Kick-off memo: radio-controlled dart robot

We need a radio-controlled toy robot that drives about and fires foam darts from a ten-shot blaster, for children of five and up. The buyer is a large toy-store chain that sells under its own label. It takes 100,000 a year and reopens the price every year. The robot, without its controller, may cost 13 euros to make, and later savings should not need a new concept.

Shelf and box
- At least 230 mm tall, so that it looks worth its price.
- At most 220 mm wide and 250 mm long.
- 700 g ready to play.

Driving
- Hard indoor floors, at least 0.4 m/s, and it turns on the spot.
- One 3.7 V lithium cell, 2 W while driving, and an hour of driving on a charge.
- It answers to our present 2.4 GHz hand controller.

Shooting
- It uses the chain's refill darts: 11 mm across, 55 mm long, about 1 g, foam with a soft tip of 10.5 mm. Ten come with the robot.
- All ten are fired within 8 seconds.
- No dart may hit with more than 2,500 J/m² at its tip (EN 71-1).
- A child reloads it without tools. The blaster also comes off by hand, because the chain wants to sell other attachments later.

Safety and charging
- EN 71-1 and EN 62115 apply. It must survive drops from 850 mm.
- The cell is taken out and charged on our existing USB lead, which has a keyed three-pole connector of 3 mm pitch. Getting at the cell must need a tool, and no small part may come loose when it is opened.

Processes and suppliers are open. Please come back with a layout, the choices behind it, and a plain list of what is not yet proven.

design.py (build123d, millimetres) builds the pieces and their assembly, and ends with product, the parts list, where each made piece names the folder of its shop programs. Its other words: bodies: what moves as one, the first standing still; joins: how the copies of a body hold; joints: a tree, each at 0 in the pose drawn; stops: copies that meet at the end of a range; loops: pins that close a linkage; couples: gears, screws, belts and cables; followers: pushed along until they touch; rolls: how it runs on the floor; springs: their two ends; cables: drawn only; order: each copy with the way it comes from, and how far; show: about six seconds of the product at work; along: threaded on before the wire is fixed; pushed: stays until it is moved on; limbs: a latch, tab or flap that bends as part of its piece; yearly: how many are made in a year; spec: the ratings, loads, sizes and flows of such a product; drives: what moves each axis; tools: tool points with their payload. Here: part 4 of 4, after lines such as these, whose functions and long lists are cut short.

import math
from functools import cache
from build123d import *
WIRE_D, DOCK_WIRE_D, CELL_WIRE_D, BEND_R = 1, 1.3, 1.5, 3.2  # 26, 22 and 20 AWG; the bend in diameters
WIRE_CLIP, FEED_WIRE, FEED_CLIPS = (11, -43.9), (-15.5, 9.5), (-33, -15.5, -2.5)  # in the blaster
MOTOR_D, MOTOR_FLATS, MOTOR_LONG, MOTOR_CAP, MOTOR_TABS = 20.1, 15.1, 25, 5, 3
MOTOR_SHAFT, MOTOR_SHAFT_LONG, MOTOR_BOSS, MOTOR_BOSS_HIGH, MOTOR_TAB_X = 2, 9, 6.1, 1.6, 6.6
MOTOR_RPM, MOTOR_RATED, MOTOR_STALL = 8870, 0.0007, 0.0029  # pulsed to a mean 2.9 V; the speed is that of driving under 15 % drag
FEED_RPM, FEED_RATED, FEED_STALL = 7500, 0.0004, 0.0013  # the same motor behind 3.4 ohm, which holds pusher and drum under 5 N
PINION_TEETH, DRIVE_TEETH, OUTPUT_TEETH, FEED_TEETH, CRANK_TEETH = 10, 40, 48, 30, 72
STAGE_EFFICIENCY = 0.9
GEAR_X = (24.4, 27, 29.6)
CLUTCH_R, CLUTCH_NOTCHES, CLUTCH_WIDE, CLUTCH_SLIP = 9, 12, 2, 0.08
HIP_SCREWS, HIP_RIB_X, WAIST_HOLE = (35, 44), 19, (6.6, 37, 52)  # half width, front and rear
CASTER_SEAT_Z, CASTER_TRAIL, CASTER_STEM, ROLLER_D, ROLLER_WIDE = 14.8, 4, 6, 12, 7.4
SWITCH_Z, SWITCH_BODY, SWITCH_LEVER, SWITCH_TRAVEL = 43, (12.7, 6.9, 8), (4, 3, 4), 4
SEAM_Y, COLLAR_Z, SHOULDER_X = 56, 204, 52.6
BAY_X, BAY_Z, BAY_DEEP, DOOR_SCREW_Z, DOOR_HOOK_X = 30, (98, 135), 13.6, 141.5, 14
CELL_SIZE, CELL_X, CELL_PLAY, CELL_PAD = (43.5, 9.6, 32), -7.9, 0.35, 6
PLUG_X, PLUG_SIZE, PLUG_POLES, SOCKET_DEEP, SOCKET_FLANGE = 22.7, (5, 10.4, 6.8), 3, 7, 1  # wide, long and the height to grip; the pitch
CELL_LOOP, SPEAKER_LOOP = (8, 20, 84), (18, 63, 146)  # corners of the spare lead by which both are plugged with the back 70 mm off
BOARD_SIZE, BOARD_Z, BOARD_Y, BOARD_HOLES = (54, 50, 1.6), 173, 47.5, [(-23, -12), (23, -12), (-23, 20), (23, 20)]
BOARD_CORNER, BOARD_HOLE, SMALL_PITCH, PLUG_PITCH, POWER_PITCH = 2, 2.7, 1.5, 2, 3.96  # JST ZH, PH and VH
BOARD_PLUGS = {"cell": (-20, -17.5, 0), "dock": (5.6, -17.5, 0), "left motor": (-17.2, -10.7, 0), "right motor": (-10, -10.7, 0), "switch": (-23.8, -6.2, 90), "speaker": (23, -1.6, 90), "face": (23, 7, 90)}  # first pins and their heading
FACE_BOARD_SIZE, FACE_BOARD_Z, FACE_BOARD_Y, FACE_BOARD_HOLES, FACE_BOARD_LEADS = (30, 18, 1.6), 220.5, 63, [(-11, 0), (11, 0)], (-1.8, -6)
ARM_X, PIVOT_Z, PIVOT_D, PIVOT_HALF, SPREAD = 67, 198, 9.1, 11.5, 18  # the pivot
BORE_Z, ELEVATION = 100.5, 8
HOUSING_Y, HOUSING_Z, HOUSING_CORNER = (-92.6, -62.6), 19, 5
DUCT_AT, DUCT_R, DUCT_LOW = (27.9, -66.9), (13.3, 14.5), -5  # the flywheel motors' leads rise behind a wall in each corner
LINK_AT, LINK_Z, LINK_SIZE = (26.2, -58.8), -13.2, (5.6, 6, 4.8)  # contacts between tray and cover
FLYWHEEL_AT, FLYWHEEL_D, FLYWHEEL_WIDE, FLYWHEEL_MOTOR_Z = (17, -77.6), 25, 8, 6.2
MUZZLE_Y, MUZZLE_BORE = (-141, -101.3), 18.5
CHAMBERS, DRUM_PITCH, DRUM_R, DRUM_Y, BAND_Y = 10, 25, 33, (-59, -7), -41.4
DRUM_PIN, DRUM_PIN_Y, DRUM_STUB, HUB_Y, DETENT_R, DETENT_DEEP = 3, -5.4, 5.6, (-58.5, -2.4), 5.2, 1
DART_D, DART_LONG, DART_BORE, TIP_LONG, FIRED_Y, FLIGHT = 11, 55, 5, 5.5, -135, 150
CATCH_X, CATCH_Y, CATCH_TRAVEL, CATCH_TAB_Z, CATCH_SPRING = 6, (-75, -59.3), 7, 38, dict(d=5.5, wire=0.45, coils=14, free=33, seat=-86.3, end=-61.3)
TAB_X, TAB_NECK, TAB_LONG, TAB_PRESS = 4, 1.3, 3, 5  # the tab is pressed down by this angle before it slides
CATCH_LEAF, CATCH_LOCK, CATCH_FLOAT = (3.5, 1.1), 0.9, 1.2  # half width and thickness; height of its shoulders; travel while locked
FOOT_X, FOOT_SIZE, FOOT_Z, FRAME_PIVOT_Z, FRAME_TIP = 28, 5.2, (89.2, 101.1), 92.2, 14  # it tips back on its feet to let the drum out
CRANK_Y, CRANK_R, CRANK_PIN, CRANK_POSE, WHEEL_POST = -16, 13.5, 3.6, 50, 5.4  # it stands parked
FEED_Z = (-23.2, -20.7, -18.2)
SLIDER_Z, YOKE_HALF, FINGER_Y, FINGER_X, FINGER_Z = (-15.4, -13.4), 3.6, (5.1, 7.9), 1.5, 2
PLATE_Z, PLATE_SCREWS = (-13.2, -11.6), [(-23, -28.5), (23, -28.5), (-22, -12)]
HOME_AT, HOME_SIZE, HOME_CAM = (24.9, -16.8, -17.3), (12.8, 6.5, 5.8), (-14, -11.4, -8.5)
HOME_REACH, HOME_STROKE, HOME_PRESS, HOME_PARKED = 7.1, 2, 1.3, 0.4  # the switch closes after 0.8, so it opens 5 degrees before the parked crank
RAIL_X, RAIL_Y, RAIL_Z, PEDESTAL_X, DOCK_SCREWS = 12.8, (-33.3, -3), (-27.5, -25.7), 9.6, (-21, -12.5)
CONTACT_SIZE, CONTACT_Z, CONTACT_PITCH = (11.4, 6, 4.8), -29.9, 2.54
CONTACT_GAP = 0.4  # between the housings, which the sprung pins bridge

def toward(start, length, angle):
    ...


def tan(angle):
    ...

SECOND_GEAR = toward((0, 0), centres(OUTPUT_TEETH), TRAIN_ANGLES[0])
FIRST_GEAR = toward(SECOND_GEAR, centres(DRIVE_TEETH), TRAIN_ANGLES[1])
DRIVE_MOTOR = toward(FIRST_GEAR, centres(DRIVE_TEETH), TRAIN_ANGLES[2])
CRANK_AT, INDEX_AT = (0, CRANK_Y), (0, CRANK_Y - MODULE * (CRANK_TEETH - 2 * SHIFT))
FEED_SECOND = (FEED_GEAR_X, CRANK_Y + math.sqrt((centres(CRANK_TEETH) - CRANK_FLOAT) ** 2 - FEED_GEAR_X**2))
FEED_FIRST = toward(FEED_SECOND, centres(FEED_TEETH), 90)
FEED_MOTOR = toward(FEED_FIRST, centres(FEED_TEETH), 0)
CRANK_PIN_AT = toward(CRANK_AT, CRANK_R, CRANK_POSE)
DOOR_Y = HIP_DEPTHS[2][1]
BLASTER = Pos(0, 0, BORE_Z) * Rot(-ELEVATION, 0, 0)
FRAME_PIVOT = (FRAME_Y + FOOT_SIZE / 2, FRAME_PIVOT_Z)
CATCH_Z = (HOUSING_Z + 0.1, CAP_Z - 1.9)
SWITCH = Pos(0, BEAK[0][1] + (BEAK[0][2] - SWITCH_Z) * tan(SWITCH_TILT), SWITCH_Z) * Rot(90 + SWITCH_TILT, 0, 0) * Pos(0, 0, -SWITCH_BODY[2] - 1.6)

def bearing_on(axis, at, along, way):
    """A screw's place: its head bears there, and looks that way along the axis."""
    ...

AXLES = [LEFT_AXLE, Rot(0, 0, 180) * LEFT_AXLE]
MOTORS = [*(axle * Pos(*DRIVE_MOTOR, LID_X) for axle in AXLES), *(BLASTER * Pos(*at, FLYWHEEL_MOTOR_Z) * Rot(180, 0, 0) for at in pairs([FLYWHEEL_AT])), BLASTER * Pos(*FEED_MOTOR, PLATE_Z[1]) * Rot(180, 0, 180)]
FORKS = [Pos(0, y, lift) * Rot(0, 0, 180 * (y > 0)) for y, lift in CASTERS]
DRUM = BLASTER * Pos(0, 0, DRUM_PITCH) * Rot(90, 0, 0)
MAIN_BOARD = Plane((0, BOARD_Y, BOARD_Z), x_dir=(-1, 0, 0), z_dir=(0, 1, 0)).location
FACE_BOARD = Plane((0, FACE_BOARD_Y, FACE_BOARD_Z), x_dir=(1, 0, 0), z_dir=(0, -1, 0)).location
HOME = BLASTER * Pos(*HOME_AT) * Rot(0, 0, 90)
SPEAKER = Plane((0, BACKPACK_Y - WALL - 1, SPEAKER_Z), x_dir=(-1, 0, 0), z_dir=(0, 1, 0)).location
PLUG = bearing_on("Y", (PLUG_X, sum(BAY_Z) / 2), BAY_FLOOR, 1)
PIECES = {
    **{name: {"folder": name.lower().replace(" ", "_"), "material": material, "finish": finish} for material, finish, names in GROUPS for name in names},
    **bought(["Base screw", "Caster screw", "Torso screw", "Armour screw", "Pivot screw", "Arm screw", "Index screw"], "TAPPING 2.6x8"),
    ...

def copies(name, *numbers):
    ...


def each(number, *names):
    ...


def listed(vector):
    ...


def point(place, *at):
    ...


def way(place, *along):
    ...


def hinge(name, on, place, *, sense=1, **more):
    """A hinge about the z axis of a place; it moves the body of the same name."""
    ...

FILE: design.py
def slide(name, on, at, axis, travel, **more):
    return {"name": name, "type": "slide", "on": on, "moves": name, "at": at, "axis": axis, "range": list(travel), **more}


def put(what, source=None, travel=30, **more):
    return {"put": [what] if isinstance(what, str) else what, **({"from": source, "travel": travel} if source else {}), **more}


def group(name, *steps):
    return {"group": name, "steps": list(steps)}


def mesh(follows, drive, teeth, other, between):
    return {"follows": follows, "drive": drive, "ratio": -other / teeth, "between": between}


def drive(joint, number, ratio=1, stages=0, slips=math.inf, motor=(MOTOR_RPM, MOTOR_RATED, MOTOR_STALL)):
    (rpm, rated, stall), gain = motor, ratio * STAGE_EFFICIENCY**stages
    return {"joint": joint, "by": each(number, "Motor", "Motor shaft"), "rated": round(rated * gain, 4), "peak": round(min(stall * gain, slips), 4), "speed": round(6 * rpm / ratio)}


UP, DOWN, AHEAD, BEHIND = [0, 0, 1], [0, 0, -1], [0, -1, 0], [0, 1, 0]
ABOVE, BELOW, DOWNRANGE = (way(BLASTER, *along) for along in (UP, DOWN, AHEAD))
SIDES = [(1, "left", 1), (2, "right", -1)]
WHEEL_RATIO, FEED_RATIO = DRIVE_TEETH**2 * OUTPUT_TEETH / PINION_TEETH**3, FEED_TEETH**2 * CRANK_TEETH / PINION_TEETH**3
LOADED = range(2, CHAMBERS + 1)
BODIES, JOINTS, JOINS, COUPLES, STOPS, DRIVES, ORDER = {"body": []}, [], [], [], [], [], []

for n, side, x in SIDES:  # wheel drives
    axle, outward, inward, first, second = AXLES[n - 1], [x, 0, 0], [-x, 0, 0], f"Drive gear-{2 * n - 1}", f"Drive gear-{2 * n}"
    BODIES[f"{side} wheel"] = each(n, "Wheel hub", "Wheel cap", "Tread", "Wheel screw", "Axle", "Clutch", "Output gear")  # the gear turns with the wheel until the clutch slips
    BODIES |= {f"{side} second gear": [second], f"{side} first gear": [first], f"{side} rotor": each(n, "Motor shaft", "Pinion")}
    JOINTS += [hinge(f"{side} {name}", "body", axle * Pos(*at, GEAR_X[2]), sense=x) for name, at in (("wheel", (0, 0)), ("second gear", SECOND_GEAR), ("first gear", FIRST_GEAR), ("rotor", DRIVE_MOTOR))]
    COUPLES += [
        mesh(f"{side} second gear", f"{side} wheel", PINION_TEETH, OUTPUT_TEETH, [second, f"Output gear-{n}"]),
        mesh(f"{side} first gear", f"{side} second gear", PINION_TEETH, DRIVE_TEETH, [first, second]),
        mesh(f"{side} rotor", f"{side} first gear", PINION_TEETH, DRIVE_TEETH, [f"Pinion-{n}", first]),
    ]
    DRIVES.append(drive(f"{side} wheel", n, WHEEL_RATIO, 3, CLUTCH_SLIP))
    JOINS += [[*each(n, *two), "press"] for two in (("Pinion", "Motor shaft"), ("Clutch", "Axle"), ("Wheel hub", "Axle"), ("Tread", "Wheel hub"))]
    JOINS += [[pin, f"Gearbox case-{n}", "press"] for pin in copies("Gear pin", 2 * n - 1, 2 * n)]
    ORDER += [
        group(f"{side} motor", put(each(n, "Motor", "Motor shaft")), put(f"Pinion-{n}", outward, 12)),
        group(f"{side} axle", put(f"Axle-{n}"), put(f"Clutch-{n}", inward, 12)),
        group(f"{side} gearbox", put(f"Gearbox case-{n}"), put(copies("Gear pin", 2 * n - 1, 2 * n), inward, 16), *(put(what, inward) for what in (f"Output gear-{n}", f"@{side} axle", second, first, f"Gearbox lid-{n}", copies("Gearbox screw", 2 * n - 1, 2 * n), f"@{side} motor"))),
        group(f"{side} wheel", put(f"Wheel hub-{n}"), *(put(what, outward, 20) for what in each(n, "Tread", "Wheel cap", "Wheel screw"))),
    ]

for n, end in ((1, "front"), (2, "rear")):  # casters
    fork = FORKS[n - 1]
    BODIES |= {f"{end} caster": each(n, "Caster fork", "Roller pin", "Washer", "Caster screw"), f"{end} roller": [f"Roller-{n}"]}
    JOINTS += [hinge(f"{end} caster", "body", fork * Pos(0, 0, CASTER_SEAT_Z + 4)), hinge(f"{end} roller", f"{end} caster", fork * Pos(0, -CASTER_TRAIL, ROLLER_D / 2) * Rot(0, 90, 0))]
    JOINS.append([*each(n, "Roller pin", "Caster fork"), "press"])
    ORDER.append(group(f"{end} caster", put(f"Caster fork-{n}"), put(f"Roller-{n}", DOWN, 16), put(f"Roller pin-{n}", [1, 0, 0], 16)))

for n, side, x in SIDES:  # arms, which a hand spreads to change the blaster
    outer, inner, fist, front, back = each(1, *(f"{name} {side}" for name in ("Arm outer", "Arm inner", "Fist", "Armour front", "Armour back")))
    screws = [*copies("Arm screw", 2 * n - 1, 2 * n), f"Wrist screw-{n}"]
    BODIES[f"{side} arm"] = [outer, inner, fist, *screws]
    JOINTS.append(hinge(f"{side} arm", "body", bearing_on("Y", (x * ARM_X, PIVOT_Z), SEAM_Y, -x), range=[0, SPREAD], holds_by=[f"Friction ring-{n}", outer]))
    STOPS += [{"joint": f"{side} arm", "at": angle, "between": [half, back]} for angle, half in ((0, outer), (SPREAD, inner))]
    ORDER += [
        group(f"{side} arm", put(outer), *(put(what, [-x, 0, 0]) for what in (fist, inner, screws))),
        group(f"{side} shoulder", put(front), *(put(what, BEHIND, 45) for what in (f"Friction ring-{n}", f"@{side} arm", back, each(n, "Armour screw", "Pivot screw")))),
    ]

for n, side, x in SIDES:  # flywheels
    BODIES[f"{side} flywheel"] = [f"Flywheel-{n}", f"Motor shaft-{n + 2}"]
    JOINTS.append(hinge(f"{side} flywheel", "body", BLASTER * Pos(x * FLYWHEEL_AT[0], FLYWHEEL_AT[1]), sense=x))
    DRIVES.append(drive(f"{side} flywheel", n + 2))
    JOINS.append([f"Flywheel-{n}", f"Motor shaft-{n + 2}", "press"])

BODIES |= {
    "crank": ["Crank wheel-1"], "index wheel": ["Index wheel-1"], "feed second gear": ["Feed gear-2"], "feed first gear": ["Feed gear-1"], "feed rotor": ["Motor shaft-5", "Pinion-3"],
    "pusher": ["Pusher-1"], "home plunger": ["Home switch plunger-1"], "catch": ["Catch-1"], "frame": ["Frame-1"], "power switch": ["Power switch lever-1"],
    "drum": ["Drum-1", *copies("Dart body", *LOADED), *copies("Dart tip", *LOADED)], "dart": each(1, "Dart body", "Dart tip"),
}
JOINTS += [
    *(hinge(name, "body", BLASTER * Pos(*at, FEED_Z[2]), sense=-1) for name, at in (("crank", CRANK_AT), ("index wheel", INDEX_AT), ("feed second gear", FEED_SECOND), ("feed first gear", FEED_FIRST), ("feed rotor", FEED_MOTOR))),
    slide("pusher", "body", point(BLASTER, 0, CRANK_PIN_AT[1], PLATE_Z[0]), DOWNRANGE, (round(CRANK_PIN_AT[1] - CRANK_Y - CRANK_R, 2), round(CRANK_PIN_AT[1] - CRANK_Y + CRANK_R, 2))),
    hinge("drum", "body", DRUM * Pos(0, 0, -BAND_Y), sense=-1),
    slide("catch", "body", point(BLASTER, 0, CATCH_Y[1], DRUM_PITCH), DOWNRANGE, (0, CATCH_TRAVEL), after={"catch tab": TAB_PRESS}),
    hinge("frame", "body", bearing_on("X", FRAME_PIVOT, 0, -1), range=[0, FRAME_TIP], after={"left arm": SPREAD, "right arm": SPREAD}),  # it passes its balance at 5 degrees and rests on either stop; the fists hold it upright
    slide("home plunger", "body", point(HOME, 1.5, 4, HOME_SIZE[2] / 2), [1, 0, 0], (-HOME_PARKED, HOME_STROKE - HOME_PARKED)),
    slide("power switch", "body", point(SWITCH, 0, 0, SWITCH_BODY[2]), [1, 0, 0], (0, SWITCH_TRAVEL)),
    slide("dart", "body", point(BLASTER, 0, FIRED_Y, 0), DOWNRANGE, (0, FLIGHT), loose=True),  # the dart being fired; the flywheels throw it some metres
]
COUPLES += [
    mesh("index wheel", "crank", CRANK_TEETH, CRANK_TEETH, each(1, "Index wheel", "Crank wheel")),
    mesh("feed second gear", "crank", PINION_TEETH, CRANK_TEETH, ["Feed gear-2", "Crank wheel-1"]),
    mesh("feed first gear", "feed second gear", PINION_TEETH, FEED_TEETH, copies("Feed gear", 1, 2)),
    mesh("feed rotor", "feed first gear", PINION_TEETH, FEED_TEETH, ["Pinion-3", "Feed gear-1"]),
]
STOPS += [{"joint": "frame", "at": angle, "between": ["Frame-1", "Cover-1"]} for angle in (0, FRAME_TIP)]
DRIVES.append(drive("crank", 5, FEED_RATIO, 3, motor=(FEED_RPM, FEED_RATED, FEED_STALL)))
JOINS += [
    ["Pinion-3", "Motor shaft-5", "press"], ["Drum pin-1", "Cover-1", "press"], *([pin, "Tray-1", "press"] for pin in copies("Feed pin", 1, 2)),
    *([*each(n, "Dart tip", "Dart body"), "glue"] for n in range(1, CHAMBERS + 1)),
    *([dart, "Drum-1", "press"] for dart in copies("Dart body", *LOADED)),  # the foam grips lightly, and the pusher slides each dart out in its turn
    *([*each(1, *two), "glue"] for two in (("Face lens", "Helmet front"), ("Speaker", "Torso back"), ("Power switch", "Tub"), ("Home switch", "Tray"), ("Dock contacts", "Dock"), ("Blaster contacts", "Tray"), ("Cell pad", "Torso back"))),
    *([*each(n, "Cover contacts"), "Cover-1", "glue"] for n in (1, 2)), *([*each(n, "Tray contacts"), "Tray-1", "glue"] for n in (1, 2)),
    ["Door insert-1", "Torso back-1", "press"], ["Cell socket-1", "Torso back-1", "snap"], *([pin, "Cover-1", "press"] for pin in copies("Frame pin", 1, 2)),
    ["Cell plug-1", "Cell socket-1", "press"],  # it is pulled out by hand, and the cell is charged outside on the set's USB lead
    ["Tray-1", "Dock-1", "snap"],  # with the arms spread, about 10 N slide the blaster forward off its rail
]
ORDER += [
    group("face", put("Helmet front-1"), put("Face lens-1", BEHIND)),
    group("head", put("Helmet back-1"), *(put(what, AHEAD, 35) for what in ("Face board-1", copies("Board screw", 5, 6), "@face")), put("Helmet screw-1", BEHIND)),
    group("back", put("Torso back-1"), put("Speaker-1", AHEAD, 35), put(each(1, "Door insert", "Cell socket", "Cell pad"), BEHIND)),
    group("door", put("Battery door-1"), put("Door screw-1", BEHIND), put("Door clip-1", [-1, 0, 0], 12)),
    *(group(f"dart {n}", put(f"Dart body-{n}"), put(f"Dart tip-{n}", DOWNRANGE, 10)) for n in range(1, CHAMBERS + 1)),
    group("drum", put("Drum-1"), *(put(f"@dart {n}", DOWNRANGE, DART_LONG + 5) for n in LOADED)),
    group("catch", put("Catch-1"), put("Catch spring-1", DOWNRANGE, 20)),
    group("feed motor", put(each(5, "Motor", "Motor shaft")), put("Pinion-3", BELOW, 12)),
    group(
        "cover", put("Cover-1"), put("Drum pin-1", DOWNRANGE, 15), put("@drum", path=[way(BLASTER, 0, DRUM_PIN_Y - HUB_Y[1] - 0.1, 0), way(BLASTER, 0, 0, 60)]),
        *(put(each(n, "Motor", "Motor shaft"), ABOVE, 40) for n in (3, 4)), put(copies("Flywheel", 1, 2), BELOW, 20),  # against an anvil on the shaft's free end
        put("@catch", path=[way(BLASTER, 0, -4, 0), way(BLASTER, 0, 0, 30)]), put("Motor cap-1", ABOVE),
        *(put(f"Cap screw-{n}", path=[way(BLASTER, 0, 0, -8), way(BLASTER, -x, 0, 0), way(BLASTER, 0, 0, -22)]) for n, _, x in SIDES),  # up between the flywheels
        put(copies("Cover contacts", 1, 2), BELOW, 15),
        put("Frame-1", turn={"at": [0, *FRAME_PIVOT], "axis": [-1, 0, 0], "angle": FRAME_TIP}, path=[way(BLASTER, 0, 13 * tan(FRAME_TIP - ELEVATION), 13), way(BLASTER, 0, 45, 0)]),
        *(put(f"Frame pin-{n}", [x, 0, 0], 14) for n, _, x in SIDES),
    ),
    group(
        "blaster", put("Tray-1"), put("Blaster contacts-1", BELOW, 15),
        *(put(what, ABOVE, 40) for what in (copies("Tray contacts", 1, 2), copies("Feed pin", 1, 2), each(1, "Home switch", "Home switch plunger"), "Feed gear-1", "Feed gear-2", "Crank wheel-1", "Index wheel-1", "Washer-3", "Index screw-1", "Pusher-1", "Feed plate-1", copies("Plate screw", 1, 2, 3), "@feed motor", "Muzzle-1", "@cover")),
        put(copies("Blaster screw", 1, 2, 3, 4, 5, 6), BELOW), put("@dart 1", DOWNRANGE, 75),
    ),
    group(
        "upper body", put("Torso front-1"),
        *(put(what, BEHIND, 70) for what in ("Main board-1", copies("Board screw", 1, 2, 3, 4))),
        put("Deck-1", DOWN, 40), put(copies("Hip screw", 1, 2, 3, 4), DOWN), put("Dock-1", UP, 20), put(copies("Dock screw", 1, 2), DOWN), put("Dock contacts-1", DOWNRANGE, 20),
    ),
    put("Tub-1"),
    *(step for n, end in ((1, "front"), (2, "rear")) for step in (put(f"@{end} caster", DOWN), put(f"Washer-{n}", UP, 50), put(f"Caster screw-{n}", UP, 50))),
    put(each(1, "Power switch", "Power switch lever"), path=[way(SWITCH, 0, 0, -8), [0, 0, 40]]),
    *(put(f"@{side} gearbox", UP, 60) for _, side, _ in SIDES),
    *(put(f"@{side} wheel", [x, 0, 0], 25) for _, side, x in SIDES),  # against an anvil in the open tub
    put("@upper body", UP, 40), put(copies("Base screw", 1, 2, 3, 4, 5, 6), DOWN, 55),  # the base's plugs come up through the waist to the board while the back is off
    put("@head", BEHIND, 70), put("@blaster", DOWNRANGE, 90), *(put(f"@{side} shoulder", [x, 0, 0], 60) for _, side, x in SIDES),
    put("@back", BEHIND, 70), put([*copies("Torso screw", 1, 2, 3, 4), *copies("Shoulder screw", 1, 2)], BEHIND),
    put("Cell-1", BEHIND), put("Cell plug-1", BEHIND, 20), put("@door", turn={"at": [0, DOOR_Y, BAY_Z[0] + 0.2], "axis": [-1, 0, 0], "angle": 10}, path=[[0, 0.45, 2.55], [0, 20, 0]]),  # hooked in below and swung shut
]


def lead(colour, *corners, place=Location(), d=WIRE_D):
    """A wire along straight runs, with a bend at each corner."""
    corners = [(place * Pos(*corner)).position for corner in corners]
    runs = [(b - a).normalized() for a, b in zip(corners, corners[1:])]
    through = [(corners[0], runs[0])]
    for corner, before, after in zip(corners[1:], runs, runs[1:]):
        short = BEND_R * d * tan(before.get_angle(after) / 2)
        through += [(corner - before * short, before), (corner + after * short, after)]
    through.append((corners[-1], runs[-1]))
    return {"d": d, "finish": f"{colour} plastic", "through": [["body", listed(at), listed(along)] for at, along in through]}


def from_plug(name, pin, pitch=PLUG_PITCH):
    """The first run of a lead: out of an upright plug of the main board."""
    x, y, angle = BOARD_PLUGS[name]
    return [point(MAIN_BOARD, *toward((x, y), pitch * pin, angle), high) for high in (BOARD_SIZE[2], BOARD_SIZE[2] + 11)]


def from_edge(name, pin):
    """The same out of a power plug, which lies at the board's lower edge."""
    x, y, _ = BOARD_PLUGS[name]
    return [point(MAIN_BOARD, x + POWER_PITCH * pin, y - down, BOARD_SIZE[2] + 2) for down in (0, 20)]


def through_waist(lane, end):
    """Down the torso and forward through the base; ten leads lie in two rows of five."""
    x, y, row = 1.5 * (lane % 5 - 2), sum(WAIST_HOLE[1:]) / 2, 1.5 * (lane // 5)
    return [(x, y + 2 + row, 110), (x, y + row, 56 - row), (x, end, 56 - row)]


def tab(number, pole, aside=0):
    """A motor's solder tab, at its edge; pole 1 is the marked one."""
    return point(MOTORS[number - 1], pole * MOTOR_TAB_X, aside, -MOTOR_LONG - MOTOR_TABS / 2 - 0.5)


def from_contact(pole, lane, end):
    """In the blaster's frame: out of a contact, up through the keel and aside under the index wheel."""
    x, y, z = CONTACT_PITCH * (pole - 1.5), WIRE_CLIP[1] + WIRE_D * (lane // 2 - 0.5), -22.4 + WIRE_D * (lane % 2)
    return [(x, RAIL_Y[0] - CONTACT_GAP - CONTACT_SIZE[1], CONTACT_Z), (x, y, CONTACT_Z), (x, y, z), (end, y, z)]


def link_pole(side, pole, z):
    return side * LINK_AT[0], LINK_AT[1] + CONTACT_PITCH * (0.5 - pole), z


def to_link(side, pole):
    x, y, z = link_pole(side, pole, LINK_Z - CONTACT_GAP - LINK_SIZE[1])
    turn = side * (19.6 - 1.1 * pole)
    return [*from_contact(pole, pole, turn), (turn, y, z - BEND_R), (x, y, z - BEND_R), (x, y, z)]

def to_flywheel(number, side, pole):
    """From the cover's contacts up the duct. Both motors stand with their mark to the left, so plus on the outer tabs turns them opposite ways."""
    (x, y, z), (u, v) = link_pole(1, pole, LINK_Z + LINK_SIZE[1]), toward(DUCT_AT, 0.55 - 1.1 * pole, -45)
    top, past = FLYWHEEL_MOTOR_Z + MOTOR_LONG + 2, (FLYWHEEL_AT[0] + 0.55 - 1.1 * pole, FLYWHEEL_AT[1] + 8.3)
    run = [(x, y, z), (x, y, z + BEND_R + 0.9 * (not pole)), (u, v, z + BEND_R), (u, v, HOUSING_Z + 3), (*past, 27.5), (*past, top)]
    return [*(point(BLASTER, side * a, b, c) for a, b, c in run), tab(number, side * (1 - 2 * pole), -1)]


def to_feed_motor(pole, lane):
    """The motor stands with its mark to the right, so plus on the right tab turns it like the left flywheel's, and the crank forward."""
    (x, y), (u, v), top = FEED_MOTOR, FEED_WIRE, PLATE_Z[1] + MOTOR_LONG + 2
    start, v = from_contact(pole, lane + 2, u), v + 0.55 - 1.1 * lane
    return [*start, (u, v, start[-1][2]), (u, v, top), *[(x + MOTOR_TAB_X, v - 0.6, top)] * lane, (x + (2 * lane - 1) * MOTOR_TAB_X, y - 1, top)]


def to_home_switch(pole, lane):
    x, y, z = HOME_AT
    over = [(x + 4.6, y - 13, z + 6), (x + 4.6, y - 5, z + 6), (x + 4.6, y - 0.3, z + 3.2)] if lane else [(x + 4.2, y - 5.3, z + HOME_SIZE[2] / 2)]
    return [*from_contact(pole, lane + 2, 20.6), (x + 4.2, -35, -17 + 2 * lane), *over]


def to_switch(lane, x):
    return [*through_waist(lane, -24), point(SWITCH, x, 0, -8), point(SWITCH, x, 0, -3.2)]


def to_wheel_motor(number, pin, lane):
    x, y, z = tab(number, 2 * pin - 1)
    return [*from_plug(("left motor", "right motor")[number - 1], pin), *through_waist(lane, y), (x, y, z + 14), (x, y, z + 1)]


def to_dock(pin):
    x, y, z = point(BLASTER, CONTACT_PITCH * (pin - 1.5), RAIL_Y[0] + CONTACT_SIZE[1], CONTACT_Z)
    upper, (u, v, low) = through_waist(3 - pin, -12)[:2]
    low += DOCK_WIRE_D * pin
    return [*from_edge("dock", pin), upper, (u, v, low), (x, -12, low), (x, y + 4.8, low), (x, y + 4.8, z - 0.7), (x, y, z)]


def to_speaker(pin):
    """In a loop behind the board."""
    x, y, low = SPEAKER_LOOP
    loop = [(u, y + SMALL_PITCH * pin, z) for u, z in ((x, BOARD_Z), (x, low), (0, low))]
    return [*from_plug("speaker", pin, SMALL_PITCH), *loop, *(point(SPEAKER, 1.4 - 2.8 * pin, -9, out) for out in (-11, -3.8))]


def from_socket(pole):
    """Out of the socket, and in a loop down the hips."""
    start, (x, y, z) = (point(PLUG, 0, PLUG_POLES * pole, -SOCKET_DEEP - out) for out in (0, 6.8 - pole))
    inner, outer, low = CELL_LOOP
    return [start, (x, y, z), (outer, y, low), (inner, y, low)]


def from_cell(pole):
    """The cell's lead lies in a loop beside it, long enough to lay the cell aside first."""
    (x, y, z), over = point(PLUG, 0, PLUG_POLES * pole, SOCKET_FLANGE + PLUG_SIZE[2]), DOOR_Y - 0.9
    edge, high = CELL_X + CELL_SIZE[0] / 2, BAY_Z[1] - 3.2 - 0.22 * (z - sum(BAY_Z) / 2)
    return [(edge, DOOR_Y - 4.8 + 0.8 * (z - sum(BAY_Z) / 2), high), (x + (high - z) * tan(25), over, high), (x, over, z), (x, y, z)]


# Electrics. A motor takes 0.45 A at its rated load and 1.65 A at a start or stall; the feed 0.7 A behind its resistors.
# VBAT: the 3.7 V 750 mAh cell (protected, 11 A) by its plug (8.5 A), 20 AWG leads (11 A), J1 (JST VH, 10 A), the 3 A resettable fuse F1 and the main transistors Q13 and Q14 (4 A each, side by side); 0.53 A driving, 1.7 A firing on the move, 7.3 A if all five motors started at once without pulses.
# The power switch, at J7, works the gates of Q13 and Q14: it is the stop and cuts every drive. The third pole of the cell's plug is its thermistor, which the charging lead reads.
# +3V3: regulator U1 from VBAT, 30 mA, for the controller U2 and the 2.4 GHz radio A1.
# Wheel motors: H-bridges Q5 to Q12 (3 A each), J2 and J3 (JST PH, 2 A), 26 AWG leads (2.2 A) down through the waist.
# Blaster: VBAT through the 1.5 A resettable fuse F2, then J4 (JST VH, 10 A), the waist and the dock's contacts (5 A): plus (4 A at most) and FLY (3.3 A) in 22 AWG (7 A), FEED and HOME in 26 AWG.
# Flywheel motors: side by side with opposite polarity on Q1 (5.7 A) with diode D1, each by its own 26 AWG pair and contacts (3 A) between tray and cover.
# Feed motor: Q2 with D2, through R11 and R12 (6.8 ohm, 2 W each, side by side; 0.95 W each in a jam); Q15 (3 A), on the same gate line, shorts it when Q2 is off and brakes it with 1.1 A at most. Home switch: an input of U2.
# U2 reads the blaster's current at the shunt R13, and cuts it after 0.3 s of stall or 1.5 s without an edge of the home switch.
# It reads VBAT too, and pulses the wheel and flywheel motors to a mean 2.9 V, which limits the driving power and the darts' energy.
# It runs the flywheels up before it feeds, slows the last stroke when the home switch closes and brakes when that opens, which leaves 24 degrees of crank to stop in before the finger reaches a dart
# Speaker: Q3, J5 (JST ZH, two poles, 1 A). Face lamps: Q4, J6 (JST ZH, three poles, the middle one empty), up through the neck. Neither mates with a motor's plug.
CABLES = [
    *(lead(colour, *from_cell(pole), d=d) for pole, colour, d in ((1, "red", CELL_WIRE_D), (0, "white", WIRE_D), (-1, "black", CELL_WIRE_D))),
    *(lead(colour, *from_socket(pole), *from_edge("cell", pin)[::-1], d=CELL_WIRE_D) for pole, pin, colour in ((1, 1, "red"), (-1, 0, "black"))),
    lead("orange", *from_plug("switch", 0), *to_switch(4, 4.7)),
    lead("black", *from_plug("switch", 2), *to_switch(9, 0)),
    *(lead(colour, *to_wheel_motor(number, pin, 10 - 2 * number - pin)) for number in (1, 2) for pin, colour in enumerate(("red", "blue"))),
    *(lead(colour, *to_dock(pin), d=DOCK_WIRE_D if pin < 2 else WIRE_D) for pin, colour in enumerate(("red", "yellow", "green", "white"))),
    *(lead(colour, *to_speaker(pin)) for pin, colour in enumerate(("red", "black"))),
    *(lead(colour, *from_plug("face", 2 * pin, SMALL_PITCH), (x, SEAM_Y - 3 * pin, 194 + pin), (x, SEAM_Y, FACE_BOARD_Z + FACE_BOARD_LEADS[1]), point(FACE_BOARD, x, FACE_BOARD_LEADS[1], FACE_BOARD_SIZE[2])) for pin, colour, x in ((0, "red", FACE_BOARD_LEADS[0]), (1, "black", -FACE_BOARD_LEADS[0]))),
    *(lead(colour, *to_link(side, pole), place=BLASTER) for _, _, side in SIDES for pole, colour in enumerate(("red", "yellow"))),
    *(lead(colour, *to_flywheel(n + 2, side, pole)) for n, _, side in SIDES for pole, colour in enumerate(("red", "yellow"))),
    lead("red", *to_feed_motor(0, 0), place=BLASTER),
    lead("green", *to_feed_motor(2, 1), place=BLASTER),
    lead("red", *to_home_switch(0, 0), place=BLASTER),
    lead("white", *to_home_switch(3, 1), place=BLASTER),
]
product = {
    "name": "RC dart-blaster toy robot",
    "yearly": 100000,
    "pieces": PIECES,
    "bodies": BODIES,
    "joins": JOINS,
    "joints": JOINTS,
    "stops": STOPS,
    "couples": COUPLES,
    "drives": DRIVES,
    "loops": [{"type": "slot", "between": ["pusher", "crank"], "at": point(BLASTER, *CRANK_PIN_AT, sum(SLIDER_Z) / 2), "axis": ABOVE, "along": [1, 0, 0]}],
    "followers": [
        {"joint": "drum", "between": ["Drum-1", "Index wheel-1"], "pushed": True},
        {"joint": "catch", "between": ["Catch-1", "Drum-1"], "toward": -1},
        {"joint": "home plunger", "between": ["Home switch plunger-1", "Pusher-1"], "toward": -1},
    ],
    "limbs": [{"name": "catch tab", "of": "Catch-1", "box": [[-TAB_X - 0.05, CATCH_Y[0] - 1, CATCH_Z[1] - CATCH_LEAF[1] - 0.6], [TAB_X + 0.05, CATCH_SPRING["end"] - 0.5, CATCH_TAB_Z + 1]], "at": point(BLASTER, 0, CATCH_SPRING["end"], CATCH_Z[1] - CATCH_LEAF[1] / 2), "axis": [1, 0, 0], "range": [0, TAB_PRESS]}],
    "springs": [{"copy": "Catch spring-1", "from": ["body", point(BLASTER, 0, CATCH_SPRING["seat"], DRUM_PITCH)], "to": ["catch", point(BLASTER, 0, CATCH_SPRING["end"], DRUM_PITCH)]}],
    "rolls": {"along": AHEAD, "wheels": [["left wheel", "Tread-1"], ["right wheel", "Tread-2"], ["rear roller", "Roller-2"]]},
    "tools": [{"on": "Muzzle-1", "at": point(BLASTER, 0, MUZZLE_Y[0], 0), "payload_kg": 0.001}],  # one dart
    "cables": CABLES,
    "order": ORDER,
    "show": [
        {"move": {"left arm": SPREAD, "right arm": SPREAD}, "seconds": 0.5},
        {"move": {"frame": FRAME_TIP}, "seconds": 0.4},
        {"move": {"frame": 0}, "seconds": 0.4},
        {"move": {"left arm": 0, "right arm": 0, "power switch": SWITCH_TRAVEL}, "seconds": 0.5},
        {"light": True, "seconds": 0.3},
        {"move": {"roll": 220}, "seconds": 1.6},
        {"move": {"roll": 60}, "seconds": 1.2},
        {"move": {"left flywheel": 900, "right flywheel": 900}, "seconds": 0.4, "steady": True},
        {"move": {"left flywheel": 4320, "right flywheel": 4320, "crank": 360, "dart": FLIGHT}, "seconds": 1.5, "steady": True},
    ],
    "spec": {"grams": 700, "volts": 3.7, "watts": 2},
}
